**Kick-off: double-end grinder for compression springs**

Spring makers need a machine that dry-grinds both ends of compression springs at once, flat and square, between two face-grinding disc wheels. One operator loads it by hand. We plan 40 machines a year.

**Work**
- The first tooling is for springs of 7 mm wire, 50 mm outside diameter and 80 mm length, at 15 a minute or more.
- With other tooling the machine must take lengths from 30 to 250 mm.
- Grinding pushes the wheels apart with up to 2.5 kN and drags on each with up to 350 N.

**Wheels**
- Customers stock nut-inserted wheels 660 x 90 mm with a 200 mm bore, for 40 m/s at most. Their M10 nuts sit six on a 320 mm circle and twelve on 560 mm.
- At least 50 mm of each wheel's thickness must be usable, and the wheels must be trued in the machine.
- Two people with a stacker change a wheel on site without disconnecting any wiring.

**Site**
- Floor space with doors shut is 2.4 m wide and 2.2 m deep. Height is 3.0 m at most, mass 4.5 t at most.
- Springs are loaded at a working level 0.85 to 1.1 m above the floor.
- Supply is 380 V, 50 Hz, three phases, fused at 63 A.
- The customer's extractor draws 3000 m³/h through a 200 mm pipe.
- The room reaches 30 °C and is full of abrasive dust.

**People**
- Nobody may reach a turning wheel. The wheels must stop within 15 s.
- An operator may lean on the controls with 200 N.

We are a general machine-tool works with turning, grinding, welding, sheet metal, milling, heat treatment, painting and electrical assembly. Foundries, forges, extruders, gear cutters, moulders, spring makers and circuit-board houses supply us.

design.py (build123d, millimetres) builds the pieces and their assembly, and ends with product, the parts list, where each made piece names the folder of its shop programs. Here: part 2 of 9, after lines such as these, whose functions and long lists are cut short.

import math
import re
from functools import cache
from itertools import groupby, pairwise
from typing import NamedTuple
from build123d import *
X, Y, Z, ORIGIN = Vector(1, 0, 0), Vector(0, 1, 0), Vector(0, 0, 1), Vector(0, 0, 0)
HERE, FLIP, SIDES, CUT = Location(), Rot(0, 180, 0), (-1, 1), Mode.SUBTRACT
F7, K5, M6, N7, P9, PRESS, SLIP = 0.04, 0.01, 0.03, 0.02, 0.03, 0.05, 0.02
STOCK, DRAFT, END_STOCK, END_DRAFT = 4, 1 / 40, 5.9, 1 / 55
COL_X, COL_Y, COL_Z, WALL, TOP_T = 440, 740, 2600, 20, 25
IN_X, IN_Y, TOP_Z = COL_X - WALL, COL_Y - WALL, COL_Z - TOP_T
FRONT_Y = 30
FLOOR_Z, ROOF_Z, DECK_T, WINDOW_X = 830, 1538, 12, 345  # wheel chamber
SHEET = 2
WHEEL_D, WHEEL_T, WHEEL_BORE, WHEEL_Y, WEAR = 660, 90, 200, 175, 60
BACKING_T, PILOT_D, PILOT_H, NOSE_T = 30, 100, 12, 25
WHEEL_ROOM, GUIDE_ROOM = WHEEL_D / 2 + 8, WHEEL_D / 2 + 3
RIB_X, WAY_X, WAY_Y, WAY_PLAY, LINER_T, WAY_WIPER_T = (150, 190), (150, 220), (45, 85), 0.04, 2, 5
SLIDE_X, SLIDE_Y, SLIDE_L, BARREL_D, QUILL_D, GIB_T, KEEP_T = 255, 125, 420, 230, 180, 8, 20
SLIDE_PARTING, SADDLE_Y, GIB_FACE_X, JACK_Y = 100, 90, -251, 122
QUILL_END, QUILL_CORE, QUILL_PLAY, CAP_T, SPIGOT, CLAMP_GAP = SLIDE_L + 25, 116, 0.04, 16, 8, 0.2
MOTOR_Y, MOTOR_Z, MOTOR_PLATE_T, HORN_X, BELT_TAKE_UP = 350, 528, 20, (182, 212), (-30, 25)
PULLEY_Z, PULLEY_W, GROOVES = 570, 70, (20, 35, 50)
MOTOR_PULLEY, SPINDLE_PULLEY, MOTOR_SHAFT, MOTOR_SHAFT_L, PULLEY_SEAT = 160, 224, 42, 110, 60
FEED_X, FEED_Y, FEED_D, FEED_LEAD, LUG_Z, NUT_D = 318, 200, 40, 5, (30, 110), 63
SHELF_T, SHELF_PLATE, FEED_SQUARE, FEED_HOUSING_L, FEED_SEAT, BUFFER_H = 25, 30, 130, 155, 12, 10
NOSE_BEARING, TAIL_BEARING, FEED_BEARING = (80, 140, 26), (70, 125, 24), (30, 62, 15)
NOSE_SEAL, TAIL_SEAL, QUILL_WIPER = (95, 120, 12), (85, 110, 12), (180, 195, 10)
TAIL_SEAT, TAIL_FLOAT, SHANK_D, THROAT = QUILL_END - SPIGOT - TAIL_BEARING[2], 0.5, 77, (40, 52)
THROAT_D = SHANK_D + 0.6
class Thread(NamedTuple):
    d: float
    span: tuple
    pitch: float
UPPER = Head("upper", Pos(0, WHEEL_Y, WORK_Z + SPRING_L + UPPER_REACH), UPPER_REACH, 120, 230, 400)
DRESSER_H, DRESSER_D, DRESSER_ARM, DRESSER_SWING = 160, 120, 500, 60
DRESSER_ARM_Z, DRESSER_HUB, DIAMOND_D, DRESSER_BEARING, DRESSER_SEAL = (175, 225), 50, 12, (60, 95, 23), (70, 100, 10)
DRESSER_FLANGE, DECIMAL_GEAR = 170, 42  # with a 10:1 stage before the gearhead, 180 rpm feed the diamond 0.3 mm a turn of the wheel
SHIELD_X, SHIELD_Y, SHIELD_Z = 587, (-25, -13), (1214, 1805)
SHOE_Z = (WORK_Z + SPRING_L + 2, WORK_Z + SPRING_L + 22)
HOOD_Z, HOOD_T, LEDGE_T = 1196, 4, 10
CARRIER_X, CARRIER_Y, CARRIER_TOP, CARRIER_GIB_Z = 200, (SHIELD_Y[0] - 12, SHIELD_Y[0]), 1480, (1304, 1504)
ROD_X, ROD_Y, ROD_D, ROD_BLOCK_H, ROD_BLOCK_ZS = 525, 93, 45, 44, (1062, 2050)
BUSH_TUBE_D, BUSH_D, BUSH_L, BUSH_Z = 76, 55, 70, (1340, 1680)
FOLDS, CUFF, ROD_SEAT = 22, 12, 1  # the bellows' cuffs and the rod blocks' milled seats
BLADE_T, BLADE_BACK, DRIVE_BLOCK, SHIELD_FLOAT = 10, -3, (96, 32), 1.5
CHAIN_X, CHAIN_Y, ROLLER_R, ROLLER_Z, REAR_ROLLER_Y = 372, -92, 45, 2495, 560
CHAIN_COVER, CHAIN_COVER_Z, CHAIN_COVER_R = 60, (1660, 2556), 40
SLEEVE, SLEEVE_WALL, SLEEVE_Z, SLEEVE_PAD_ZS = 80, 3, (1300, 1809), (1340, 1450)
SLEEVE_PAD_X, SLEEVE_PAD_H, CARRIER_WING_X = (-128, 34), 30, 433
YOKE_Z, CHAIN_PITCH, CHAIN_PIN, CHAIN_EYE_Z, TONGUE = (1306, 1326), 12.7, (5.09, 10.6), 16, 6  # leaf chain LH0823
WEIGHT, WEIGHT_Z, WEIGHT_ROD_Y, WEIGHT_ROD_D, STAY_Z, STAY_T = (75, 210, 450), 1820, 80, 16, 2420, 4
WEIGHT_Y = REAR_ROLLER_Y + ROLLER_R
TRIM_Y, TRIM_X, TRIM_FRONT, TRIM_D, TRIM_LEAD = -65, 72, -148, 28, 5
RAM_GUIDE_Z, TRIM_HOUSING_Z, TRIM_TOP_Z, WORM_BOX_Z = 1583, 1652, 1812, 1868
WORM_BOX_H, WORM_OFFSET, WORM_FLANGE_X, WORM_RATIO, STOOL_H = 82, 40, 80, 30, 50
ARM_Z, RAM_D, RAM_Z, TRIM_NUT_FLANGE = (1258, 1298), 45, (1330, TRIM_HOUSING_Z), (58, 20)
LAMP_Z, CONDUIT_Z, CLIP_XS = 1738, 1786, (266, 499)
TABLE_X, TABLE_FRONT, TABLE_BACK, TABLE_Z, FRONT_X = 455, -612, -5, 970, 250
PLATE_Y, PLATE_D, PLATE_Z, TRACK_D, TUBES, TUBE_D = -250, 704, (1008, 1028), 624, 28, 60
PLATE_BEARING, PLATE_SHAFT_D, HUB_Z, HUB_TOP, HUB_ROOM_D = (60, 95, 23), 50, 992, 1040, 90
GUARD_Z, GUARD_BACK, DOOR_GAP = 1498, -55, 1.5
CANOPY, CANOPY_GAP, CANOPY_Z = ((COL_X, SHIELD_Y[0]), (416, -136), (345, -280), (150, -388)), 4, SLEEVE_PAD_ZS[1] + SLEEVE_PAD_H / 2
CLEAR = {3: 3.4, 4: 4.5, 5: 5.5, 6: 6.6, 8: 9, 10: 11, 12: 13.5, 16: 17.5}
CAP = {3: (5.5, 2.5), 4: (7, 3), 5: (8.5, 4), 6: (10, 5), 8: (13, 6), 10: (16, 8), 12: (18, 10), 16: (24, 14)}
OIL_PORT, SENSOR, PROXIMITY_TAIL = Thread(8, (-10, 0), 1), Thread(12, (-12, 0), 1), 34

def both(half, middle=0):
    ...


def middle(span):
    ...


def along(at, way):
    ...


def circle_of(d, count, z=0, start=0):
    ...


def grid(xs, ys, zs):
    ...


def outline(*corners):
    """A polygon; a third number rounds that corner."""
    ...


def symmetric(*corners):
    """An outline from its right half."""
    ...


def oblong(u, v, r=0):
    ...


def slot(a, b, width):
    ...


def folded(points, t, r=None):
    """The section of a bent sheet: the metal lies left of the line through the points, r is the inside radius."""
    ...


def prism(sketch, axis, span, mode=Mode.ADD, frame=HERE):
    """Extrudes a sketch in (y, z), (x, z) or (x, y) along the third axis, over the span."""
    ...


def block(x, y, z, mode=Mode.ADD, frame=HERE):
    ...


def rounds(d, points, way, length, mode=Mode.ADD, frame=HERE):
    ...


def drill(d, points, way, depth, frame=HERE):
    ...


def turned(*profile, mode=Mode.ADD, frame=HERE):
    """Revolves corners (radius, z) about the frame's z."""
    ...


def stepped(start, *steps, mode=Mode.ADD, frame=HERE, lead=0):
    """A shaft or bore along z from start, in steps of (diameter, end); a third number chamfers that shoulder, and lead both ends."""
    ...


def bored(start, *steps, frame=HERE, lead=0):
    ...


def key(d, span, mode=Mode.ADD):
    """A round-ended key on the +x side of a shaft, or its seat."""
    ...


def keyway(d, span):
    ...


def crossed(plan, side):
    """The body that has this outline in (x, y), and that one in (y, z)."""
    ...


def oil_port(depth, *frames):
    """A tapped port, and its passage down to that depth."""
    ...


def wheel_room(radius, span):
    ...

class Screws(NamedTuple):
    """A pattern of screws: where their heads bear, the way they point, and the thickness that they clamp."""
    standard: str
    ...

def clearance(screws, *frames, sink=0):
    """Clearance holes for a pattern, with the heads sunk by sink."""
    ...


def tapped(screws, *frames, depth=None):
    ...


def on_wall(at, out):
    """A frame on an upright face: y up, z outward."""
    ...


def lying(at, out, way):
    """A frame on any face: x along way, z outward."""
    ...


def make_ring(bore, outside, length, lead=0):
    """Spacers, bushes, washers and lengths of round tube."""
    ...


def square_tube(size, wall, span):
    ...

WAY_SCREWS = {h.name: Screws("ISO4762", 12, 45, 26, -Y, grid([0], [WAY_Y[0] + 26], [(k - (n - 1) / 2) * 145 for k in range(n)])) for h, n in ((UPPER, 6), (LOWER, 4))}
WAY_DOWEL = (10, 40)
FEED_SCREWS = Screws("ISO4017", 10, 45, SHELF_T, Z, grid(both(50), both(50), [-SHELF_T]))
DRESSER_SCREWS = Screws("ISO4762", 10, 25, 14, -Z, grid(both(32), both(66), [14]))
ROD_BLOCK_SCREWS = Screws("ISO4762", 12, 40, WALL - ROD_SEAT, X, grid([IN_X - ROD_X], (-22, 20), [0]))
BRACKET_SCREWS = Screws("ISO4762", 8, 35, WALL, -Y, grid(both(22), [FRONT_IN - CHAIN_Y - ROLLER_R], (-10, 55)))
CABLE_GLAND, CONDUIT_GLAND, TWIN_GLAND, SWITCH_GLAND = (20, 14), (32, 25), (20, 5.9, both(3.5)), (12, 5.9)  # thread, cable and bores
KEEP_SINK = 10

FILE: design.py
KEEP_SCREWS = Screws("ISO4762", 12, 90, SLIDE_Y - KEEP_SINK - WAY_Y[0] + WAY_PLAY, -Y, grid([SLIDE_X - 16], [SLIDE_Y - KEEP_SINK], (-175, -55, 55, 175)))
KEEPS = [Pos(0, 0, SLIDE_L / 2) * turn for turn in (FLIP, HERE)]
GIB_DIMPLE = 2
GIB_SCREWS = Screws("ISO4026", 10, 40, 0, X, grid([-WAY_X[1] - GIB_T + GIB_DIMPLE - 40], [middle(WAY_Y)], (60, 120, 300, 360)))
QUILL_SCREWS = Screws("ISO4762", 10, 45, QUILL_END - SLIDE_L, -Z, circle_of(206, 6, QUILL_END))
CAP_SCREWS = Screws("ISO4762", 8, 20, 7, -Z, circle_of(160, 6, 7, 30))
TAIL_CAP_SCREWS = CAP_SCREWS._replace(at=CAP_SCREWS.at[::2])
# Grease reaches the back of the nose bearings through the shield arm's cap or the lower slide, and leaves past the nose seal's lip.
GREASE_DUCT_D, GREASE_DUCTS = 7.5, {"upper": Rot(0, 0, 45) * on_wall((0, QUILL_D / 2, UPPER.shoulder - 2), Y), "lower": on_wall((0, QUILL_D / 2, 14), Y)}
SLIDE_GREASE_PORT = GREASE_DUCTS["lower"] * Pos(0, 0, SLIDE_Y - QUILL_D / 2)
NOSE_SCREWS = Screws("ISO4762", 12, 35, 17, Z, circle_of(140, 6, -17))
WHEEL_SCREWS = Screws("ISO4762", 10, 30, 21, -Z, circle_of(320, 6, 21 - BACKING_T, 15) + circle_of(560, 12, 21 - BACKING_T))
PULLEY_WASHER_T = 6
PULLEY_SCREW = Screws("DIN6921", 16, 35, PULLEY_WASHER_T, -Z, [(0, 0, PULLEY_Z + PULLEY_W + PULLEY_WASHER_T)])
MOTOR = Pos(0, MOTOR_Y, MOTOR_Z)  # its shaft ends 2 inside the pulley, as the spindle does, so that the washer clamps the hub
MOTOR_END = Pos(0, 0, MOTOR_SHAFT_L - PULLEY_Z - PULLEY_W)
MOTOR_SCREWS = Screws("ISO4017", 16, 35, 15, Z, circle_of(300, 4, -15, 45))  # IEC 160 B5
MOTOR_PLATE_X, MOTOR_PLATE_Y = HORN_X[1] + 13, (-180, 178)
MOTOR_CLIPS = [lying((-MOTOR_PLATE_X, y, MOTOR_PLATE_T / 2), -X, -Z) for y in (-125, 25)]
TERMINAL_BOX, TERMINAL_BOX_SIZE, LID_T = lying((-244, 0, -380), -X, -Y), (150, 140), 4
BOX_GLAND, BOX_TERMINALS = TERMINAL_BOX * lying((-25, TERMINAL_BOX_SIZE[1] / 2, -32), Y, X), grid((-24, -8, 8, 24), [0], [-95])
LID_SCREWS = Screws("ISO7380", 4, 12, LID_T, -Z, grid(both(66), both(61), [LID_T]))
SLOT_WASHER = (13, 35, 5)  # DIN 6340, hardened: it bridges the motor plate's slot
MOTOR_PLATE_GRIP = MOTOR_PLATE_T + SLOT_WASHER[2]
MOTOR_PLATE_SCREWS = Screws("ISO4017", 12, 50, MOTOR_PLATE_GRIP, -Z, grid(both(middle(HORN_X)), (-120, 80), [MOTOR_PLATE_GRIP]))
JACK_HEAD = JACK_Y - MOTOR_Y + 6.3
JACK_SCREWS = Screws("ISO4017", 10, 80, MOTOR_PLATE_Y[0] - JACK_HEAD, Y, grid(both(middle(HORN_X)), [JACK_HEAD], [MOTOR_PLATE_T / 2]))
BALL_NUT = Pos(FEED_X, FEED_Y, LUG_Z[1])
BALL_NUT_SCREWS = Screws("ISO4762", 8, 30, 14, -Z, [p for a in (45, 75, 105, 135) for p in circle_of(78, 2, 14, a)])  # DIN 69051 nut 40
FEED_FLOOR = FEED_SEAT + 2 * FEED_BEARING[2]
RETAINER_T, RETAINER_SCREWS = 10, Screws("ISO4762", 6, 45, FEED_FLOOR - 7, Z, circle_of(76, 4, 7))
SERVO_SOCKETS = {"M23 6": (28, (0, 90, FEED_HOUSING_L + 181)), "M17 8": (21, (0, 90, FEED_HOUSING_L + 220))}  # power with brake, and encoder
SERVO_SCREWS = Screws("ISO4762", 8, 25, 12, -Z, circle_of(145, 4, FEED_HOUSING_L + 12, 45))  # servo 130
PULLEY_KEY = (PULLEY_Z + 2, PULLEY_Z + 65)
CAP_SEAL_Z, NOTCH_W = 10, 15
LINERS = [Pos(x, WAY_Y[1], SLIDE_L / 2) * turn for x, turn in zip(both(middle(WAY_X)), (FLIP, HERE))]
OIL_GROOVE = [(15 + (-1) ** k * 8, 45 * k) for k in range(-4, 5)]
# A branch leads the oil over the way's edge into a like groove (y, z) in the side liner and in the gib.
OIL_BRANCH = [OIL_GROOVE[4], ((WAY_X[1] - WAY_X[0]) / 2 - 1.5, 0)]
SIDE_GROOVE = [(middle(WAY_Y) + (-1) ** k * 10, SLIDE_L / 2 + 45 * k) for k in range(-4, 5)]
SIDE_BRANCH = [SIDE_GROOVE[4], (WAY_Y[1], SLIDE_L / 2)]
OIL_GROOVE_W, OIL_GROOVE_DEPTH, SIDE_LINER_X = 5, 0.8, (WAY_X[1] + WAY_PLAY, WAY_X[1] + WAY_PLAY + LINER_T)
WAY_PORTS = [on_wall((x, SLIDE_Y, SLIDE_L / 2 + OIL_GROOVE[3][1]), Y) * Rot(0, 0, turn) for x, turn in zip(both(middle(WAY_X) + OIL_GROOVE[3][0]), (180, 0))]
NUT_PORT, SLIDE_DISTRIBUTOR = on_wall((0, 46.5, 7), Y), on_wall((0, SLIDE_Y, 70), Y)
WAY_WIPERS = [Pos(x, WAY_Y[1], 0) for x in both(middle(WAY_X))]
WAY_WIPER_SCREWS = Screws("ISO7380", 5, 12, WAY_WIPER_T, Z, grid(both(22), [13], [-WAY_WIPER_T]))
SLIDE_EYES = grid(both(85), [SLIDE_Y], [SLIDE_L / 2])
# What is milled off the slide's casting: the way that each face looks, and the spans in x, y and z
SLIDE_FACES = [(-Z, both(300), both(140), (-20, 0)),
               (Z, both(300), (-140, SLIDE_PARTING - 1), (SLIDE_L, SLIDE_L + 20)),
               (Z, both(WAY_X[0]), both(140), (SLIDE_L, SLIDE_L + 20)),
               (Z, both(300), (JACK_Y, MOTOR_Y + 140), (MOTOR_Z, MOTOR_Z + 40)),
               (Z, (230, FEED_X + 70), both(56, FEED_Y), (LUG_Z[1], LUG_Z[1] + 20)),
               (-X, (GIB_FACE_X - 20, GIB_FACE_X), (WAY_Y[0] - 15, SADDLE_Y), (-20, SLIDE_L + 20)),
               *[(-Y, x, (WAY_Y[0] - 15, y), (-20, SLIDE_L + 20)) for x, y in (
                   ((-300, -WAY_X[0]), WAY_Y[0] - WAY_PLAY), ((WAY_X[0], 300), WAY_Y[0] - WAY_PLAY),
                   ((-WAY_X[1] - GIB_T - 0.5, -135), WAY_Y[1] + LINER_T), ((135, SIDE_LINER_X[1]), WAY_Y[1] + LINER_T))]]


def way_stop(head):
    """A screw head on each way stops the slide; the way is tapped at both ends so that it serves either side."""
    return Screws("ISO4762", 12, 20, 0, -Y, grid(both(middle(RIB_X) + 32), [WAY_Y[1]], [SLIDE_L + head.retreat + CAP[12][0] / 2]))


def way_ends(head, x, y):
    return grid([x], [y], both(way_stop(head).at[1][2] - middle(head.way)))


def make_way(head):
    with BuildPart() as part:
        prism(oblong([w - middle(RIB_X) for w in WAY_X], WAY_Y), "z", both((head.way[1] - head.way[0]) / 2))
        chamfer(part.edges().filter_by(Axis.Z), 1)
        clearance(WAY_SCREWS[head.name], sink=14)
        drill(12, way_ends(head, way_stop(head).at[1][0] - middle(RIB_X), WAY_Y[0]), Y, WAY_Y[1] - WAY_Y[0])
        drill(WAY_DOWEL[0], way_ends(head, 0, WAY_Y[0]), Y, WAY_Y[1] - WAY_Y[0])
    return part.part


def make_slide_casting():
    """The pattern: saddle, spindle barrel, nut lug and two horns for the motor plate. A sand core makes the barrel hollow."""
    def lean(y):
        return abs(y - SLIDE_PARTING) * DRAFT

    r, pad, lip, tip, nose = BARREL_D / 2, WAY_Y[1] + LINER_T - STOCK, WAY_Y[0] - STOCK, MOTOR_Y + 115, FEED_Y + 52
    section = symmetric((r + 0.5, -r, r), (r + 6, SADDLE_Y, 10), (140, SADDLE_Y, 4), (146, pad, 3), (WAY_X[1] - STOCK, pad, 5), (WAY_X[1] + LINER_T - STOCK, lip, 3),
                        (SLIDE_X - lean(lip), lip, 3), (SLIDE_X, SLIDE_PARTING), (SLIDE_X - lean(SLIDE_Y), SLIDE_Y, 3))
    ends = [(y, abs(y - SLIDE_PARTING) * END_DRAFT - END_STOCK) for y in (-r - 1, SLIDE_PARTING, SLIDE_Y + 1)]
    root = (HORN_X[1] - HORN_X[0]) / 2 + (tip - SLIDE_Y) / 50
    horn = crossed(symmetric((root + 10, SLIDE_PARTING), (root + 9, SLIDE_Y), (root - 1, SLIDE_Y, 8), ((HORN_X[1] - HORN_X[0]) / 2 - 1, tip, 5)),
                   outline((SLIDE_PARTING, 215), (SLIDE_Y, 215), (SLIDE_Y, 230, 15), (tip + 1, MOTOR_Z - 45), (tip + 1, MOTOR_Z + STOCK), (JACK_Y + 5, MOTOR_Z + STOCK + 8, 4),
                           (JACK_Y + 5, MOTOR_Z + 24, 3), (SLIDE_PARTING, MOTOR_Z + 25)))
    under, over = LUG_Z[0] + 30, LUG_Z[1] + STOCK
    lug = crossed(outline((175, SLIDE_PARTING), (FEED_X + 54, SLIDE_PARTING), (FEED_X + 54 - lean(nose), nose, 25), (FEED_X - 56, nose, 25), (190, SLIDE_Y, 10), (175, SLIDE_Y)),
                  outline((SLIDE_PARTING, under - 14), (SLIDE_Y, under - 13), (SLIDE_Y, under - 4, 6), (nose + 1, under), (nose + 1, over), (SLIDE_Y, over + 4, 6),
                          (SLIDE_Y, over + 13), (SLIDE_PARTING, over + 14)))
    with BuildPart() as part:
        add(crossed(section, outline(*ends, *[(y, SLIDE_L - z) for y, z in reversed(ends)])))
        with Locations(*grid(both(middle(HORN_X)), [0], [0])):
            add(horn)
        add(lug)
        with BuildSketch(Plane.XZ.offset(-SLIDE_Y)):  # pockets even out the walls beside the barrel
            with Locations((0, SLIDE_L / 2)), GridLocations(150, 200, 2, 2):
                RectangleRounded(62, 160, 16)
        extrude(amount=SLIDE_Y - SLIDE_PARTING - 2, taper=10, mode=CUT)
        fillet(part.edges(Select.LAST).group_by(Axis.Y)[0], 8)
    return part.part


def make_head_slide():
    with BuildPart() as part:
        add(make_slide_casting())
        for _, *spans in SLIDE_FACES:
            block(*spans, CUT)
        bored(0, (QUILL_D, SLIDE_L - 6), (QUILL_D + 1, SLIDE_L))
        drill(NUT_D + 0.1, [ORIGIN], -Z, LUG_Z[1], BALL_NUT)
        drill(12, SLIDE_EYES, -Y, 28)
        oil_port(SLIDE_Y - WAY_Y[1], *WAY_PORTS)
        oil_port(SLIDE_Y - QUILL_D / 2 + 2, SLIDE_GREASE_PORT)
        tapped(BALL_NUT_SCREWS, BALL_NUT)
        tapped(QUILL_SCREWS)
        tapped(MOTOR_PLATE_SCREWS, MOTOR)
        tapped(GIB_SCREWS, depth=GIB_SCREWS.length)
        tapped(WAY_WIPER_SCREWS, *WAY_WIPERS)
        tapped(DISTRIBUTOR_SCREWS, SLIDE_DISTRIBUTOR)
        clearance(KEEP_SCREWS, *KEEPS, sink=KEEP_SINK)
    return part.part


def oil_grooves(axis, span, *lines):
    for points in lines:
        for a, b in pairwise(points):
            prism(slot(a, b, OIL_GROOVE_W), axis, span, CUT)


def make_way_liner():
    """Glued to the slide, and scraped until the two spindles are in line; it has an oil hole for either side."""
    half = (WAY_X[1] - WAY_X[0]) / 2
    with BuildPart() as part:
        prism(oblong((1 - half, half + LINER_T), both(SLIDE_L / 2 - 1)), "y", (0, LINER_T))
        oil_grooves("y", (0, OIL_GROOVE_DEPTH), OIL_GROOVE, OIL_BRANCH)
        drill(4, [(x, 0, z) for x, z in OIL_GROOVE[3:6:2]], Y, LINER_T)
    return part.part


def make_side_liner():
    """With the gib it bears the moment of the ball screw, which stands beside the spindle."""
    face = SIDE_LINER_X[0]
    with BuildPart() as part:
        prism(oblong((WAY_Y[0] + 0.5, WAY_Y[1]), (1, SLIDE_L - 1)), "x", SIDE_LINER_X)
        oil_grooves("x", (face, face + OIL_GROOVE_DEPTH), SIDE_GROOVE, SIDE_BRANCH)
    return part.part


def make_way_wiper():
    """Wipes the way's back and both its sides."""
    half, t = (WAY_X[1] - WAY_X[0]) / 2, WAY_WIPER_T
    with BuildPart() as part:
        prism(symmetric((half + 8, WAY_Y[0] - WAY_Y[1] + 2), (half + 8, 2), (half, 10), (half, 20)), "z", (-t, 0))
        block(both(half - 0.2), (-WAY_Y[1], -0.2), (-t, 0), CUT)
        block(both(half + 2), (-WAY_Y[1], 2), (1 - t, 0), CUT)
        clearance(WAY_WIPER_SCREWS)
    return part.part


def make_keep_plate():
    face = WAY_Y[0] - WAY_PLAY
    with BuildPart() as part:
        prism(oblong((RIB_X[1] + 3, SLIDE_X - 2), (face - KEEP_T, face)), "z", both(SLIDE_L / 2))
        tapped(KEEP_SCREWS)
    return part.part


def make_gib():
    with BuildPart() as part:
        prism(oblong((-WAY_X[1] - GIB_T, -WAY_X[1]), (WAY_Y[0] + 0.5, WAY_Y[1] - 0.1)), "z", (0, SLIDE_L))
        oil_grooves("x", (-WAY_X[1] - OIL_GROOVE_DEPTH, -WAY_X[1]), SIDE_GROOVE, SIDE_BRANCH)
        drill(GIB_SCREWS.d + 0.2, GIB_SCREWS.at, X, GIB_SCREWS.length)
    return part.part


def make_buffer():
    with BuildPart() as part:
        stepped(-10, (8, 0), (30, BUFFER_H))
    return part.part


def throat(head, d, mode=Mode.ADD):
    """A web across the housing's core, close round the shank: it keeps the grease at the nose bearings."""
    (low, high), wall = (head.shoulder + z for z in THROAT), QUILL_CORE / 2
    turned((d / 2, low), (wall, low, 5), (wall, low - 5.5), (wall + 5, low), (wall + 5, high), (wall, high + 5.5), (wall, high, 5), (d / 2, high), mode=mode)


def make_spindle_housing(head):
    """The sealed tail bearing floats in its seat."""
    with BuildPart() as part:
        stepped(head.quill, (QUILL_D - QUILL_PLAY, SLIDE_L - 4), (QUILL_D - 1, SLIDE_L), (BARREL_D, QUILL_END), lead=1)
        bored(head.quill, (NOSE_BEARING[1], head.shoulder), (QUILL_CORE, TAIL_SEAT - TAIL_FLOAT), (TAIL_BEARING[1], QUILL_END), lead=1)
        throat(head, THROAT_D)
        drill(GREASE_DUCT_D, [ORIGIN], -Z, (QUILL_D - QUILL_CORE) / 2 + 2, GREASE_DUCTS[head.name])
        clearance(QUILL_SCREWS)
        tapped(CAP_SCREWS, Pos(0, 0, head.quill) * FLIP)
        tapped(TAIL_CAP_SCREWS, Pos(0, 0, QUILL_END))
    return part.part


def make_spindle(head):
    """Each ground seat and the thread end in a relief."""
    nose, tail, shank, (run_out, thread_end) = NOSE_BEARING[0], TAIL_BEARING[0], SHANK_D, head.thread.span
    with BuildPart() as part:
        stepped(head.nose - PILOT_H, (PILOT_D - 0.03, head.nose), (QUILL_D - 4, head.nose + NOSE_T, 1), (NOSE_SEAL[0], head.seat, 2), (nose - 0.6, head.seat + 3),
                (nose + K5, head.shoulder - 1, 0.5), (shank, run_out, 1), (nose, thread_end, 1.5), (shank, TAIL_SEAT), (tail - 0.6, TAIL_SEAT + 3),
                (tail + K5, PULLEY_Z - 2, 1), (PULLEY_SEAT - 0.6, PULLEY_Z + 1), (PULLEY_SEAT - SLIP, PULLEY_Z + PULLEY_W - 2), lead=1.5)
        key(PULLEY_SEAT, PULLEY_KEY, CUT)
        for x, y, _ in CAP_SCREWS.at:  # notches that let the nose cap's screws in
            prism(slot((x, y), (1.2 * x, 1.2 * y), NOTCH_W), "z", (head.nose, head.nose + NOSE_T), CUT)
        tapped(NOSE_SCREWS, Pos(0, 0, head.nose), depth=NOSE_T)
        tapped(PULLEY_SCREW)
    return part.part


def make_spindle_spacer():
    return make_ring(TAIL_BEARING[0] + 0.1, TAIL_SEAL[0], PULLEY_Z - QUILL_END + SPIGOT, 1)


def make_spindle_cap(bearing, seal):
    """Its spigot clamps the outer rings at the nose, and stands off the one at the tail; a narrow gap keeps grit from the shaft seal behind it."""
    spigot, screws = (SPIGOT, CAP_SCREWS) if bearing == NOSE_BEARING else (SPIGOT - TAIL_FLOAT, TAIL_CAP_SCREWS)
    with BuildPart() as part:
        stepped(-spigot, (bearing[1] - 0.1, CLAMP_GAP), (QUILL_D - 0.2, CAP_T), lead=0.5)
        bored(-spigot, (bearing[1] - 12, CAP_SEAL_Z - seal[2], 1), (seal[1], CAP_SEAL_Z), (seal[0] + 0.6, CAP_T))
        clearance(screws, sink=CAP_T)
    return part.part


def make_backing_plate():
    with BuildPart() as part:
        stepped(-BACKING_T, (WHEEL_D, 0), lead=1)
        bored(-BACKING_T, (PILOT_D, 0), lead=1)
        clearance(NOSE_SCREWS, sink=13)
        clearance(WHEEL_SCREWS, sink=9)
        for side in SIDES:  # eye bolts
            drill(12, [(side * WHEEL_D / 2, 0, -BACKING_T / 2)], -X * side, 26)
    return part.part


def make_grinding_wheel():
    with BuildPart() as part:
        stepped(-BACKING_T - WHEEL_T, (WHEEL_D, -BACKING_T))
        bored(-BACKING_T - WHEEL_T, (WHEEL_BORE, -BACKING_T))
        tapped(WHEEL_SCREWS)
    return part.part


def vee(pitch_r, z, out, inside):
    """Corners of a 38 degree SPA section, 11 wide at its pitch radius."""
    wide, narrow = (5.5 + d * math.tan(math.radians(19)) for d in (out, -inside))
    return [(pitch_r + out, z - wide), (pitch_r - inside, z - narrow), (pitch_r - inside, z + narrow), (pitch_r + out, z + wide)]


def make_pulley_casting(pitch_d, bore):
    rim, hub = pitch_d / 2 + 6, bore / 2 + 20
    face = [(0, -3), (hub, -3), (hub + 2, 24, 5), (rim - 28, 24, 5), (rim - 26, 7), (rim, 7)]
    with BuildPart() as part:
        turned(*face, (rim + 1, PULLEY_W / 2), *[(r, PULLEY_W - z, *corner) for r, z, *corner in reversed(face)])
    return part.part


def make_pulley(pitch_d, bore):
    rim, web = pitch_d / 2 + 2.75, bore / 2 + 25
    grooves = [corner for z in GROOVES for corner in vee(pitch_d / 2, z, 2.75, 11)]
    with BuildPart() as part:
        add(make_pulley_casting(pitch_d, bore))
        turned((0, 0), (web, 0), (web, 10), (rim, 10), *grooves, (rim, PULLEY_W - 10), (web, PULLEY_W - 10), (web, PULLEY_W), (0, PULLEY_W), mode=Mode.INTERSECT)
        bored(0, (bore, PULLEY_W), lead=1)
        keyway(bore, (0, PULLEY_W))
    return part.part


def make_pulley_washer():
    return make_ring(17, 76, PULLEY_WASHER_T)


def make_belt():
    big, small = SPINDLE_PULLEY / 2, MOTOR_PULLEY / 2
    lean = math.degrees(math.asin((big - small) / MOTOR_Y))

    def section(r, y, angle):
        ribs = [corner for z in GROOVES for corner in vee(r + 0.1, z, 3.2, 7)]
        return outline(*ribs, (r + 5.5, ribs[-1][1]), (r + 5.5, ribs[0][1])).moved(Pos(0, y, 0) * Rot(0, 0, angle) * Plane.XZ.location)

    with BuildPart() as part:
        revolve(section(big, 0, 180 - lean), Axis.Z, 180 + 2 * lean)
        for angle, tilt in ((lean, lean), (180 - lean, -lean)):
            extrude(section(big, 0, angle), amount=MOTOR_Y * math.cos(math.radians(lean)), dir=Y.rotate(Axis.Z, tilt))
        revolve(section(small, MOTOR_Y, lean), Axis((0, MOTOR_Y, 0), Z), 180 - 2 * lean)
    return part.part


def make_spindle_motor():
    with BuildPart() as part:  # IEC 160M B5
        turned((0, -500), (152, -500, 35), (152, -385), (135, -385), (135, -85), (122, -85), (122, -15), (175, -15), (175, 0), (125, 0), (125, 5), (0, 5))
        with Locations((0, 0, -235)), PolarLocations(144, 24):
            Box(26, 5, 290)
        prism(oblong(*[both(size / 2) for size in TERMINAL_BOX_SIZE], 12), "z", (-124, 0), frame=TERMINAL_BOX)
        prism(oblong(*[both(size / 2 - 8) for size in TERMINAL_BOX_SIZE], 16), "z", (-70, 0), CUT, TERMINAL_BOX)
        block((-65, 15), (-50, -25), (-70, -20), frame=TERMINAL_BOX)
        drill(6, BOX_TERMINALS, -Z, TERMINAL_DEPTH, BOX_GLAND)
        drill(CONDUIT_GLAND[0], [ORIGIN], -Z, 12, BOX_GLAND)
        tapped(LID_SCREWS, TERMINAL_BOX)
        bored(-60, (50.1, -3), (70, 5))
        drill(18.5, MOTOR_SCREWS.at, Z, MOTOR_SCREWS.grip)
    return part.part


def make_terminal_box_lid():
    with BuildPart() as part:
        prism(oblong(*[both(size / 2) for size in TERMINAL_BOX_SIZE], 12), "z", (0, LID_T))
        clearance(LID_SCREWS)
    return part.part


def make_spindle_motor_shaft():
    with BuildPart() as part:
        stepped(-59.9, (50, 0), (MOTOR_SHAFT, MOTOR_SHAFT_L), lead=1)
        key(MOTOR_SHAFT, (PULLEY_Z - MOTOR_Z, 105))
        tapped(PULLEY_SCREW, MOTOR_END)
    return part.part


def make_motor_spacer():
    span = (0, PULLEY_Z - MOTOR_Z)
    with BuildPart() as part:
        add(make_ring(MOTOR_SHAFT + 0.2, 60, span[1], 0.5))
        keyway(MOTOR_SHAFT, span)
    return part.part


def make_motor_plate():
    """Its slots let the motor in far enough to lift the belt over the rims, and out as the belt stretches."""
    with BuildPart() as part:
        prism(oblong(both(MOTOR_PLATE_X), MOTOR_PLATE_Y, 6), "z", (0, MOTOR_PLATE_T))
        bored(0, (250.05, MOTOR_PLATE_T))
        tapped(CLIP_SCREW, *MOTOR_CLIPS)
        tapped(MOTOR_SCREWS)
        tapped(JACK_SCREWS)
        for x, y, _ in MOTOR_PLATE_SCREWS.at:
            prism(slot(*[(x, y - shift) for shift in BELT_TAKE_UP], 14.2), "z", (0, MOTOR_PLATE_T), CUT)
    return part.part


def make_ball_screw(head):
    with BuildPart() as part:
        stepped(LUG_Z[0] - 15 - head.advance - head.shelf - SHELF_T, (FEED_D, FEED_SEAT), (FEED_BEARING[0] + K5, FEED_FLOOR - 1), (27.7, FEED_FLOOR + 1),
                (FEED_BEARING[0], FEED_FLOOR + 14), (22, 92), lead=1)
    return part.part


def make_ball_nut():
    with BuildPart() as part:
        stepped(LUG_Z[0] - LUG_Z[1], (NUT_D, 0), (93, 14))
        block(both(35), both(50), both(100), Mode.INTERSECT)
        bored(-100, (FEED_D + 0.1, 14))
        clearance(BALL_NUT_SCREWS)
        oil_port(30, NUT_PORT)
    return part.part


def drafted_ends(reach, low, high):
    """In (y, z): a length of a casting that is parted at y = 0, where it is longest."""
    return symmetric((0, low), (reach, low + reach * END_DRAFT), (reach, high - reach * END_DRAFT), (0, high))


def make_feed_casting():
    """Parted through the axis and two corners of its flanges."""
    square = oblong(both(FEED_SQUARE / 2), both(FEED_SQUARE / 2), 10).moved(Rot(0, 0, 45))
    end = [(0, 10), (63, 10), (63, 18), (56, 24, 6)]
    with BuildPart() as part:
        turned(*end, *[(r, FEED_HOUSING_L - z, *corner) for r, z, *corner in reversed(end)])
        for span in ((-END_STOCK, 20), (FEED_HOUSING_L - 20, FEED_HOUSING_L + END_STOCK)):
            add(crossed(square, drafted_ends(FEED_SQUARE, *span)), rotation=(0, 0, -45))
    return part.part


def make_feed_housing():
    with BuildPart() as part:
        add(make_feed_casting())
        block(both(FEED_SQUARE), both(FEED_SQUARE), (0, FEED_HOUSING_L), Mode.INTERSECT)
        bored(0, (50, FEED_SEAT), (FEED_BEARING[1], FEED_FLOOR - CLAMP_GAP, 1), (92, FEED_HOUSING_L - 7), (110.05, FEED_HOUSING_L), lead=0.5)
        prism(slot((0, 78), (0, 100), 44), "y", (0, 60), CUT)  # reaches the coupling's clamp screws
        clearance(RETAINER_SCREWS, sink=7)
        tapped(FEED_SCREWS, depth=22)
        tapped(SERVO_SCREWS, depth=22)
    return part.part


def make_bearing_retainer():
    with BuildPart() as part:
        stepped(FEED_FLOOR, (89, FEED_FLOOR + RETAINER_T), lead=0.5)
        bored(FEED_FLOOR, (52, FEED_FLOOR + RETAINER_T), lead=0.5)
        tapped(RETAINER_SCREWS)
    return part.part


def make_feed_servo():
    face = FEED_HOUSING_L
    with BuildPart() as part:
        prism(oblong(both(FEED_SQUARE / 2), both(FEED_SQUARE / 2), 8), "z", (face, face + SERVO_SCREWS.grip))
        prism(symmetric((26, -65), (65, -26), (65, 26), (26, 65)), "z", (face, face + 205))
        stepped(face - 6, (110, face + 200), (96, face + 235))
        for d, mouth in SERVO_SOCKETS.values():
            rounds(d, [mouth], -Y, 50)
            drill(d - 6, [mouth], -Y, 12)
            rounds(d - 10, [mouth], -Y, 12)
        bored(face - 6, (22.1, face + 40))
        clearance(SERVO_SCREWS)
    return part.part


def make_pin(d, span):
    with BuildPart() as part:
        stepped(span[0], (d, span[1]), lead=0.5)
    return part.part


# ---------------------------------------------------------------- dresser

DRESSER_KEY = (DRESSER_ARM_Z[0] + 2, DRESSER_ARM_Z[0] + 42)
DRESSER_END_SCREW = Screws("ISO4017", 12, 35, 8, -Z, [(0, 0, DRESSER_ARM_Z[1] + 8)])
DIAMOND_SCREW = Screws("ISO4026", 8, 10, 0, -Y, [(0, DRESSER_ARM + 16, middle(DRESSER_ARM_Z))])
DRESSER_SEATS = (17, DRESSER_H - DRESSER_SEAL[2] - 2 - DRESSER_BEARING[2])
DRESSER_THREAD, DRESSER_SOCKET = Thread(DRESSER_BEARING[0], (1, 14), 2), (1, 26)
# Two pins in the shaft pass two switches in the housing: arm parked, and arm at the end of its swing.
# The second pin meets its switch's face no sooner than at 45 degrees; from there to 64 the diamond stands in the wheels' bore.
FLAG, FLAG_R, FLAG_ZS, SWITCH_FLAT = (8, 20), 38, (68, 102), 56
FLAGS = [Rot(0, 0, -turn) * along((FLAG[1] - FLAG_R, 0, z), -X) for z, turn in zip(FLAG_ZS, (0, DRESSER_SWING))]
SWITCH_SEAT = (both(DRESSER_D / 2), (-DRESSER_D / 2 - 1, -SWITCH_FLAT), both(34, middle(FLAG_ZS)))
DRESSER_SWITCHES = [on_wall((0, -SWITCH_FLAT, z), -Y) for z in FLAG_ZS]


def make_dresser_housing():
    seat = DRESSER_BEARING[1] - N7
    with BuildPart() as part:
        stepped(0, (DRESSER_FLANGE, DRESSER_SCREWS.grip, 1), (DRESSER_D, DRESSER_H), lead=1)
        fillet(part.edges().filter_by(GeomType.CIRCLE).sort_by_distance((0, 0, DRESSER_SCREWS.grip))[0], 3)
        bored(0, (seat, DRESSER_SEATS[0] + DRESSER_BEARING[2]), (DRESSER_BEARING[1] - 9, DRESSER_SEATS[1]), (seat, DRESSER_H - DRESSER_SEAL[2]), (DRESSER_SEAL[1], DRESSER_H), lead=1)
        block(*SWITCH_SEAT, CUT)
        drill(SENSOR.d, [switch.position for switch in DRESSER_SWITCHES], Y, SWITCH_FLAT)
        clearance(DRESSER_SCREWS)
    return part.part


def make_dresser_shaft():
    """Its collar roofs the seal against grit; the gearhead's shaft enters its lower end."""
    d, _, width = DRESSER_BEARING
    low, high = DRESSER_SEATS
    with BuildPart() as part:
        stepped(DRESSER_THREAD.span[0], (d, DRESSER_THREAD.span[1]), (d - 3, low + 1), (d + K5, low + width), (d - 0.6, high), (d + M6, high + width, 1),
                (DRESSER_SEAL[0], DRESSER_H + 0.5), (DRESSER_SEAL[1] + 6, DRESSER_H + 6, 1), (80, DRESSER_ARM_Z[0]), (DRESSER_HUB - SLIP, DRESSER_ARM_Z[1] - 1), lead=1)
        bored(DRESSER_SOCKET[0], (15, DRESSER_SOCKET[1] + 6))
        keyway(15, DRESSER_SOCKET)
        key(DRESSER_HUB, DRESSER_KEY, CUT)
        for frame in FLAGS:
            drill(FLAG[0] - N7, [ORIGIN], Z, FLAG[1], frame)
        tapped(DRESSER_END_SCREW)
    return part.part


def make_dresser_arm():
    with BuildPart() as part:
        prism(symmetric((48, -45, 25), (48, 200, 100), (16, DRESSER_ARM + 16, 6)), "z", DRESSER_ARM_Z)
        bored(DRESSER_ARM_Z[0], (DRESSER_HUB, DRESSER_ARM_Z[1]))
        keyway(DRESSER_HUB, DRESSER_ARM_Z)
        bored(DRESSER_ARM_Z[0], (DIAMOND_D, DRESSER_ARM_Z[1]), frame=Pos(0, DRESSER_ARM, 0))
        tapped(DIAMOND_SCREW)
    return part.part


def make_dresser_washer():
    return make_ring(CLEAR[DRESSER_END_SCREW.d], DRESSER_HUB + 16, DRESSER_END_SCREW.grip)


def make_dresser_diamond():
    with BuildPart() as part:
        turned((0, -35), (1, -35), ((DIAMOND_D - SLIP) / 2, -27), ((DIAMOND_D - SLIP) / 2, 27), (1, 35), (0, 35))
    return part.part


# ---------------------------------------------------------------- shield, rods and counterweights

ROD_CAP_SCREWS = Screws("ISO4762", 12, 45, 26, Y, grid(both(38), [-26], [0]))

ROD_SPAN = (ROD_BLOCK_ZS[0] - ROD_BLOCK_H / 2, ROD_BLOCK_ZS[1] + ROD_BLOCK_H / 2)
RODS = [Pos(x, ROD_Y, 0) for x in both(ROD_X)]
ROD_PLUG = Screws("ISO4762", 10, 16, 0, -Z, [(0, 0, ROD_SPAN[1])])
SHOE_X, SHOE_FRONT = (130, 364), -215  # the shoes rise into the roof's collar
SHOE_SCREWS = Screws("ISO4762", 10, 25, LEDGE_T, -Z, [(x, y, (SHOE_Z[1] - SHOE_Z[0]) / 2 + LEDGE_T) for x, y in ((160, -190), (335, -190), (335, -65))])
SHOES = [Pos(0, 0, middle(SHOE_Z)) * turn for turn in (FLIP, HERE)]
LEDGE_SCREWS = SHOE_SCREWS._replace(at=[(side * x, y, z + middle(SHOE_Z)) for side in SIDES for x, y, z in SHOE_SCREWS.at])
CARRIER_GIBS = [Pos(0, 0, middle(CARRIER_GIB_Z)) * turn for turn in (FLIP, HERE)]
CARRIER_GIB_SCREWS = Screws("ISO4762", 10, 30, 20, Y, grid([CARRIER_X + 18], [SHIELD_Y[0] - 20], (-75, 0, 75)))
WIPER_Z, WIPER_T, FELT_T, FELT_SET = 1563, 3, 5, 4.5
FELT_Z = both(14, ROOF_Z + UPPER.advance + 18)  # above the wheel chamber's window over the whole stroke
WIPER_SCREWS = Screws("ISO4762", 6, 16, SHIELD_Y[1] - SHIELD_Y[0], Y, grid(both(231), [SHIELD_Y[0]], both(8, WIPER_Z)))
DISTRIBUTORS = [on_wall((x, SHIELD_Y[0], z), -Y) for x, z in ((-425, 1688), (315, 1688), (68, 1550))]
DISTRIBUTOR_PORTS = [along((-38, 0, 6), -X), *[along((x, 19, 6), Y) for x in (-10, 0, 10)], along((38, 0, 6), X)]
SHIELD_OIL_SLOTS = [(-CHAIN_X, 1730), (-345, 1688), (CHAIN_X, 1720), (CHAIN_X, 1752)]  # behind the chain sleeves
DISTRIBUTOR_SCREWS = Screws("ISO4762", 4, 20, 12, -Z, grid(both(20), [0], [12]))
CLIPS = [on_wall((x, SHIELD_Y[0], CONDUIT_Z), -Y) for x in CLIP_XS] + [lying((SHIELD_X - 15, SHIELD_Y[0], 1300), -Y, -Z)]
CLIP_SCREW, CLIP_AXIS = Screws("ISO7380", 6, 10, 1.5, -Z, [(0, -32, 1.5)]), 14.5
REAR_ROLLERS = [along((side * CHAIN_X, REAR_ROLLER_Y, ROLLER_Z), X * side) for side in SIDES]
FRONT_ROLLERS = [along((side * CHAIN_X, CHAIN_Y + ROLLER_R, ROLLER_Z), X * side) for side in SIDES]
SLEEVE_PAD_T = SHIELD_Y[0] - CHAIN_Y - SLEEVE / 2
SLEEVE_PADS = [lying((side * CHAIN_X, SHIELD_Y[0], z), -Y, X * side) for side in SIDES for z in SLEEVE_PAD_ZS]
SLEEVE_SCREWS = Screws("ISO4762", 8, 30, SLEEVE_PAD_T - 8, -Z, grid((-54, -94), [0], [SLEEVE_PAD_T - 8]))
PAD_HOLES = grid((-74, -114), [SLEEVE_PAD_H / 2], [SLEEVE_PAD_T / 2])
CANOPY_SCREWS = Screws("ISO7380", 6, 12, SHEET, -Z, [(side * (CHAIN_X + x), SHIELD_Y[0] - out, CANOPY_Z + SHEET) for side in SIDES for x, _, out in PAD_HOLES])
CHAINS = [Pos(x, CHAIN_Y, 0) for x in both(CHAIN_X)]
ROLLER_W, ROLLER_PIN, ROLLER_BUSH, WEIGHT_BUSH, PIN_CLIP = 26, 20, (20, 26, 25), (16, 22, 20), (4, 9, 0.7)
COVER_TOP, COVER_TURN, COVER_FRONT = CHAIN_COVER_Z[1] - SHEET, CHAIN_COVER_Z[1] - CHAIN_COVER_R - 10, SHEET - CHAIN_COVER / 2
CHAIN_COVER_HEAD = [(-50, COVER_TURN), (COVER_FRONT, COVER_TURN), (COVER_FRONT, COVER_TOP, CHAIN_COVER_R - SHEET), (50, COVER_TOP), (50, COVER_TOP + 20), (-50, COVER_TOP + 20)]
CHAIN_COVER_SLOT = [(side * (ROLLER_W / 2 + 1), z, 6) for side in SIDES for z in (ROLLER_Z - ROLLER_R - 8, COVER_TOP + 10)[::side]]
STUD_SHOULDER = ROLLER_W / 2 + 0.3
STUD_THREAD, ANCHOR_THREAD, WEIGHT_ROD_THREAD = Thread(16, (STUD_SHOULDER + 4, STUD_SHOULDER + 24), 2), Thread(12, (-40, -4), 1.75), Thread(12, (-27, -7), 1.75)
WEIGHTS = [Pos(x, WEIGHT_Y, WEIGHT_Z) for x in both(CHAIN_X)]
ANCHORS = [weight * Pos(0, 0, WEIGHT[2] + 16) for weight in WEIGHTS] + [chain * Pos(0, 0, YOKE_Z[1] + 6) for chain in CHAINS]
BUSH_PORT = on_wall((0, BUSH_TUBE_D / 2, BUSH_Z[1] - BUSH_L - 12), Y) * Rot(0, 0, 90)
GIB_PORT = on_wall((CARRIER_X - 7, SHIELD_Y[0] - CARRIER_GIB_SCREWS.grip, 0), -Y) * Rot(0, 0, 180)

TRIM_HOUSING_SCREWS = Screws("ISO4762", 10, 30, SHIELD_Y[1] - SHIELD_Y[0], -Y, grid(both(46), [SHIELD_Y[1]], (TRIM_HOUSING_Z + 40, TRIM_TOP_Z - 40)))
TRIM_CORNERS = both(TRIM_X - 8), (TRIM_FRONT + 8, SHIELD_Y[0] - 22)
RAM_GUIDE_SCREWS = Screws("ISO4762", 6, 16, 8, Z, grid(*TRIM_CORNERS, [TRIM_HOUSING_Z - 8]))
TRIM_TOP_SCREWS = Screws("ISO4762", 6, 60, 48, -Z, grid(*TRIM_CORNERS, [TRIM_TOP_Z + 48]))
WORM_BOX_SCREWS = Screws("ISO4762", 6, 30, 20, Z, circle_of(75, 4, -20, 45))  # worm box 040
STOOL_SCREWS = Screws("ISO4762", 6, 16, 6, -Z, circle_of(75, 4, WORM_BOX_H + 6, 45))
ENCODER_SCREWS = Screws("ISO4762", 3, 10, 5, Z, circle_of(32, 3, WORM_BOX_H + STOOL_H - 5))
TRIM_NUT_THREAD, TRIM_SEATS = Thread(36, (RAM_Z[1] - 40, RAM_Z[1]), 1.5), (TRIM_TOP_Z, TRIM_TOP_Z + 28)
RAM_SCREW = Screws("ISO4762", 12, 45, 25, Z, [(0, TRIM_Y, RAM_Z[0] - 25)])
DRIVE_BLOCK_Y, DRIVE_BLOCK_R = (SHIELD_Y[0] + SHIELD_FLOAT, SHIELD_Y[1] + SHIELD_FLOAT), 6.5
DRIVE_WINDOW = both(DRIVE_BLOCK[0] / 2 + SHIELD_FLOAT), both(DRIVE_BLOCK[1] / 2, middle(ARM_Z))
SHIELD_ARM_SCREWS = Screws("ISO10642", 12, 35, DRIVE_BLOCK_Y[1] - DRIVE_BLOCK_Y[0] - 0.5, Y, grid(both(30), [DRIVE_BLOCK_Y[0] + 0.5], [middle(ARM_Z)]))
ARM_CAP_SCREWS = Screws("ISO4762", 12, 55, 31, -Y, grid(both(115), [WHEEL_Y + 31], [middle(ARM_Z)]))
ARM_CAP_WALL = 160 / math.sqrt(2) - QUILL_D / 2  # at its slanted faces
ARM_GREASE_PORT = UPPER.frame * GREASE_DUCTS["upper"] * Pos(0, 0, ARM_CAP_WALL)
ARM_FIXTURE = [(0, 30, ARM_Z[1]), *grid(both(95), [WHEEL_Y - 55], [ARM_Z[1]])]  # holes that hold the arm on the mill
LAMP = on_wall((0, TRIM_FRONT, LAMP_Z), -Y)
LAMP_SCREWS = Screws("ISO4762", 4, 20, 8, -Z, grid(both(24), both(24), [8]))
TRIM_SWITCH = on_wall((TRIM_X, TRIM_Y, TRIM_HOUSING_Z + TRIM_NUT_FLANGE[1] / 2), X)  # faces the middle of the nut's flange at zero
TRIM_SWITCH_REACH = TRIM_X - TRIM_NUT_FLANGE[0] / 2 - 1


def make_rod_block():
    foot = COL_X - ROD_SEAT - ROD_X
    with BuildPart() as part:
        prism(outline((foot, -38), (-53, -38), (-53, 0, 8.5), (52, 0), (52, 35, 12), (foot, 35)), "z", both(ROD_BLOCK_H / 2))
        bored(-ROD_BLOCK_H / 2, (ROD_D, ROD_BLOCK_H / 2))
        tapped(ROD_BLOCK_SCREWS)
        tapped(ROD_CAP_SCREWS)
    return part.part


def make_rod_cap():
    with BuildPart() as part:
        prism(outline((-52, -38), (52, -38, 3), (52, -1), (-52, -1, 8)), "z", both(ROD_BLOCK_H / 2))
        bored(-ROD_BLOCK_H / 2, (ROD_D, ROD_BLOCK_H / 2))
        clearance(ROD_CAP_SCREWS, sink=12)
    return part.part


def make_shield_rod():
    with BuildPart() as part:
        stepped(ROD_SPAN[0], (ROD_D, ROD_SPAN[1]), lead=2)
        tapped(ROD_PLUG)
    return part.part


def make_bellows(length):
    """From the cuff on the shield's bush to the cuff on the rod, each with its clamp band. The folds shut to 2.5 and open to 23."""
    root, crest, wall, band = 24, 35, 0.8, 2.5
    zs = [CUFF + 2 + k * (length - 2 * CUFF - 2) / (2 * FOLDS) for k in range(1, 2 * FOLDS)]
    skin = [(root if k % 2 else crest, z) for k, z in enumerate(zs)]
    bush, rod = BUSH_D / 2, ROD_D / 2
    with BuildPart() as part:
        turned((bush + band, 0), (bush + band, CUFF + 2), *skin, (rod + band, length - CUFF), (rod + band, length), (rod, length), (rod, length - CUFF),
               *[(r - wall, z) for r, z in reversed(skin)], (bush, CUFF + 2), (bush, 0))
    return part.part


def make_shield_plate():
    with BuildPart() as part:
        prism(oblong(both(SHIELD_X), SHIELD_Z, 4), "y", SHIELD_Y)
        clearance(TRIM_HOUSING_SCREWS)
        clearance(WIPER_SCREWS)
        prism(oblong(*DRIVE_WINDOW, DRIVE_BLOCK_R), "y", SHIELD_Y, CUT)
        tapped(CARRIER_GIB_SCREWS, *CARRIER_GIBS)
        tapped(DISTRIBUTOR_SCREWS, *DISTRIBUTORS, depth=WIPER_SCREWS.grip)
        tapped(SLEEVE_SCREWS, *SLEEVE_PADS)
        tapped(CLIP_SCREW, *CLIPS, depth=WIPER_SCREWS.grip)
        for x, z in SHIELD_OIL_SLOTS:
            prism(slot((x - 14, z), (x + 14, z), 20), "y", SHIELD_Y, CUT)
    return part.part


def make_shield_blade():
    """Shuts the slot between the guard's side and the column at every height of the shield."""
    low, high = TABLE_Z - UPPER.retreat - 5, GUARD_Z + UPPER.advance
    with BuildPart() as part:
        prism(outline((SHIELD_Y[0], low), (BLADE_BACK, low), (BLADE_BACK, high), (SHIELD_Y[1], high), (SHIELD_Y[1], SHIELD_Z[0]), (SHIELD_Y[0], SHIELD_Z[0])), "x", both(BLADE_T / 2))
    return part.part


def make_drive_block():
    """Lifts the shield by a window in which it floats sideways and in depth, so that the rods don't fight the head's ways."""
    w, h = DRIVE_BLOCK
    with BuildPart() as part:
        prism(oblong(both(w / 2), both((h - WAY_PLAY) / 2, middle(ARM_Z)), DRIVE_BLOCK_R), "y", DRIVE_BLOCK_Y)
        clearance(SHIELD_ARM_SCREWS, sink=0.5)
    return part.part


def make_guide_carrier():
    """Slides on the shield, so that the shoes can follow the upper wheel's face as it wears."""
    low, shoulder, arch = SHOE_Z[1], SHIELD_Z[0] + 22, math.sqrt(WHEEL_ROOM ** 2 - (WHEEL_Y - CARRIER_Y[1]) ** 2) - 5
    with BuildPart() as part:
        prism(symmetric((arch, HOOD_Z), (arch, low), (CARRIER_WING_X, low, 4), (CARRIER_WING_X, shoulder, 4), (CARRIER_X, shoulder, 6), (CARRIER_X, CARRIER_TOP, 4)), "y", CARRIER_Y)
        prism(oblong(*[(low - 1, high + 1) for low, high in DRIVE_WINDOW], DRIVE_BLOCK_R), "y", CARRIER_Y, CUT)  # lets the drive block through
    return part.part


def make_carrier_gib():
    edge, lip, face = CARRIER_X + 0.1, CARRIER_Y[0] - 0.2, SHIELD_Y[0] - CARRIER_GIB_SCREWS.grip
    with BuildPart() as part:
        prism(outline((edge, SHIELD_Y[0]), (edge, lip), (edge - 16, lip), (edge - 16, face), (edge + 34, face), (edge + 34, SHIELD_Y[0])), "z", both((CARRIER_GIB_Z[1] - CARRIER_GIB_Z[0]) / 2))
        clearance(CARRIER_GIB_SCREWS)
        oil_port(10, GIB_PORT)
    return part.part


def make_ram_lug():
    with BuildPart() as part:
        prism(symmetric((28, TRIM_Y - 26, 10), (55, CARRIER_Y[0])), "z", (RAM_Z[0] - RAM_SCREW.grip, RAM_Z[0]))
        clearance(RAM_SCREW)
    return part.part


def make_wheel_wall(t, span, back):
    """A rolled strip round the part of a wheel that stands out of the column, ending at y = back."""
    half = math.degrees(math.acos((WHEEL_Y - back) / WHEEL_ROOM))
    with BuildPart() as part:
        revolve(oblong((WHEEL_ROOM, WHEEL_ROOM + t), span).moved(Rot(0, 0, 270 - half) * Plane.XZ.location), Axis.Z, 2 * half)
    return part.part


def make_wheel_segment(t, z, back):
    with BuildPart() as part:
        stepped(z, (2 * (WHEEL_ROOM + t), z + t))
        block(both(WHEEL_D), (back - WHEEL_Y, WHEEL_D), (z, z + t), CUT)
    return part.part


def make_hood_top():
    return make_wheel_segment(HOOD_T, HOOD_Z, CARRIER_Y[0])


def make_shoe_ledge():
    span = (SHOE_Z[1], SHOE_Z[1] + LEDGE_T)
    with BuildPart() as part:
        prism(symmetric((SHOE_X[1], SHOE_FRONT, 20), (SHOE_X[1], CARRIER_Y[0])), "z", span)
        wheel_room(WHEEL_ROOM + HOOD_T, span)
        drill(HUB_ROOM_D, [(0, PLATE_Y, span[0])], Z, LEDGE_T)  # passes the plate's hub when the springs are short
        clearance(LEDGE_SCREWS)
    return part.part


def make_guide_shoe():
    """Leads the springs under the upper wheel; it can be turned over."""
    t = (SHOE_Z[1] - SHOE_Z[0]) / 2
    with BuildPart() as part:
        prism(outline((SHOE_FRONT - 50, -t / 2), (SHOE_FRONT, -t), (CARRIER_Y[1], -t), (CARRIER_Y[1], t), (SHOE_FRONT, t), (SHOE_FRONT - 50, t / 2)), "x", (SHOE_X[0], SHOE_X[1] - 12))
        wheel_room(GUIDE_ROOM, both(t))
        tapped(SHOE_SCREWS, depth=2 * t)
    return part.part


def make_shield_wiper():
    back, step = FRONT_Y - FELT_SET - WIPER_T, WIPER_Z + 30
    with BuildPart() as part:
        prism(folded([(back, FELT_Z[1] + 1), (back, step), (SHIELD_Y[1], step), (SHIELD_Y[1], WIPER_Z - 18)], WIPER_T), "x", both(IN_X - 2))
        tapped(WIPER_SCREWS)
    return part.part


def make_wiper_felt():
    with BuildPart() as part:
        prism(oblong(both(IN_X - 8), FELT_Z, 2), "y", (FRONT_Y - FELT_SET, FRONT_Y - FELT_SET + FELT_T))
    return part.part


def make_bush_web():
    with BuildPart() as part:
        prism(oblong((SHIELD_Y[1], ROD_Y - BUSH_TUBE_D / 2), (BUSH_Z[0] + 20, BUSH_Z[1] - 20)), "z", both(WALL / 2))
    return part.part


def make_bush_tube():
    with BuildPart() as part:
        stepped(BUSH_Z[0], (BUSH_TUBE_D, BUSH_Z[1]))
        bored(BUSH_Z[0], (BUSH_D, BUSH_Z[0] + BUSH_L - CUFF), (BUSH_D - 3, BUSH_Z[1] - BUSH_L + CUFF), (BUSH_D, BUSH_Z[1]))
        drill(OIL_PORT.d, [ORIGIN], -Z, BUSH_TUBE_D / 2, BUSH_PORT)
    return part.part


def make_shield_bush():
    return make_ring(ROD_D + 0.12, BUSH_D + PRESS, BUSH_L, 1)


def make_chain_sleeve():
    with BuildPart() as part:
        square_tube(SLEEVE, SLEEVE_WALL, SLEEVE_Z)
    return part.part


def make_chain_yoke():
    with BuildPart() as part:
        prism(oblong(both(SLEEVE / 2 - SLEEVE_WALL), both(16)), "z", YOKE_Z)
        bored(YOKE_Z[0], (ANCHOR_THREAD.d, YOKE_Z[1]))
    return part.part


def make_sleeve_pad():
    """Its screws stand inboard of the sleeve; the upper pads carry the canopy."""
    with BuildPart() as part:
        prism(oblong(SLEEVE_PAD_X, both(SLEEVE_PAD_H / 2)), "z", (0, SLEEVE_PAD_T))
        clearance(SLEEVE_SCREWS, sink=8)
        drill(CANOPY_SCREWS.d, PAD_HOLES, -Y, SLEEVE_PAD_H)
    return part.part


def make_chain_cover():
    with BuildPart() as part:
        square_tube(CHAIN_COVER, SHEET, (CHAIN_COVER_Z[0], COVER_TOP))
        prism(outline(*CHAIN_COVER_HEAD), "x", both(CHAIN_COVER / 2), CUT)
        prism(outline(*CHAIN_COVER_SLOT), "y", (0, CHAIN_COVER / 2), CUT)
    return part.part


def make_chain_cover_cap():
    half, top = CHAIN_COVER / 2, CHAIN_COVER_Z[1]
    with BuildPart() as part:
        prism(folded([(half, top), (-half, top), (-half, top - CHAIN_COVER_R - 10)], SHEET, CHAIN_COVER_R - SHEET), "x", both(half))
    return part.part


def make_roller_bracket():
    front, back = CHAIN_COVER / 2 - ROLLER_R, FRONT_Y - CHAIN_Y - ROLLER_R
    with BuildPart() as part:
        prism(outline((front, -30), (back, -30), (back, 76), (front + 30, 76), (front, CHAIN_COVER_Z[1] - ROLLER_Z)), "x", both(CHAIN_COVER / 2))
        prism(oblong(both(ROLLER_W / 2 + 0.5), (-40, ROLLER_R + 10), 8.5), "y", (front, back), CUT)
        drill(ROLLER_PIN, [(-CHAIN_COVER / 2, 0, 0)], X, CHAIN_COVER)
        tapped(BRACKET_SCREWS)
    return part.part


def make_chain_roller():
    with BuildPart() as part:
        stepped(-ROLLER_W / 2, (2 * ROLLER_R - 4, -8), (2 * ROLLER_R - 12, 8), (2 * ROLLER_R - 4, ROLLER_W / 2), lead=0.5)
        bored(-ROLLER_W / 2, (ROLLER_BUSH[1], ROLLER_W / 2), lead=0.5)
    return part.part


def make_plain_bush(bush, play=0.1):
    bore, outside, length = bush
    return make_ring(bore + play, outside + PRESS, length, 0.5)  # ISO 2795
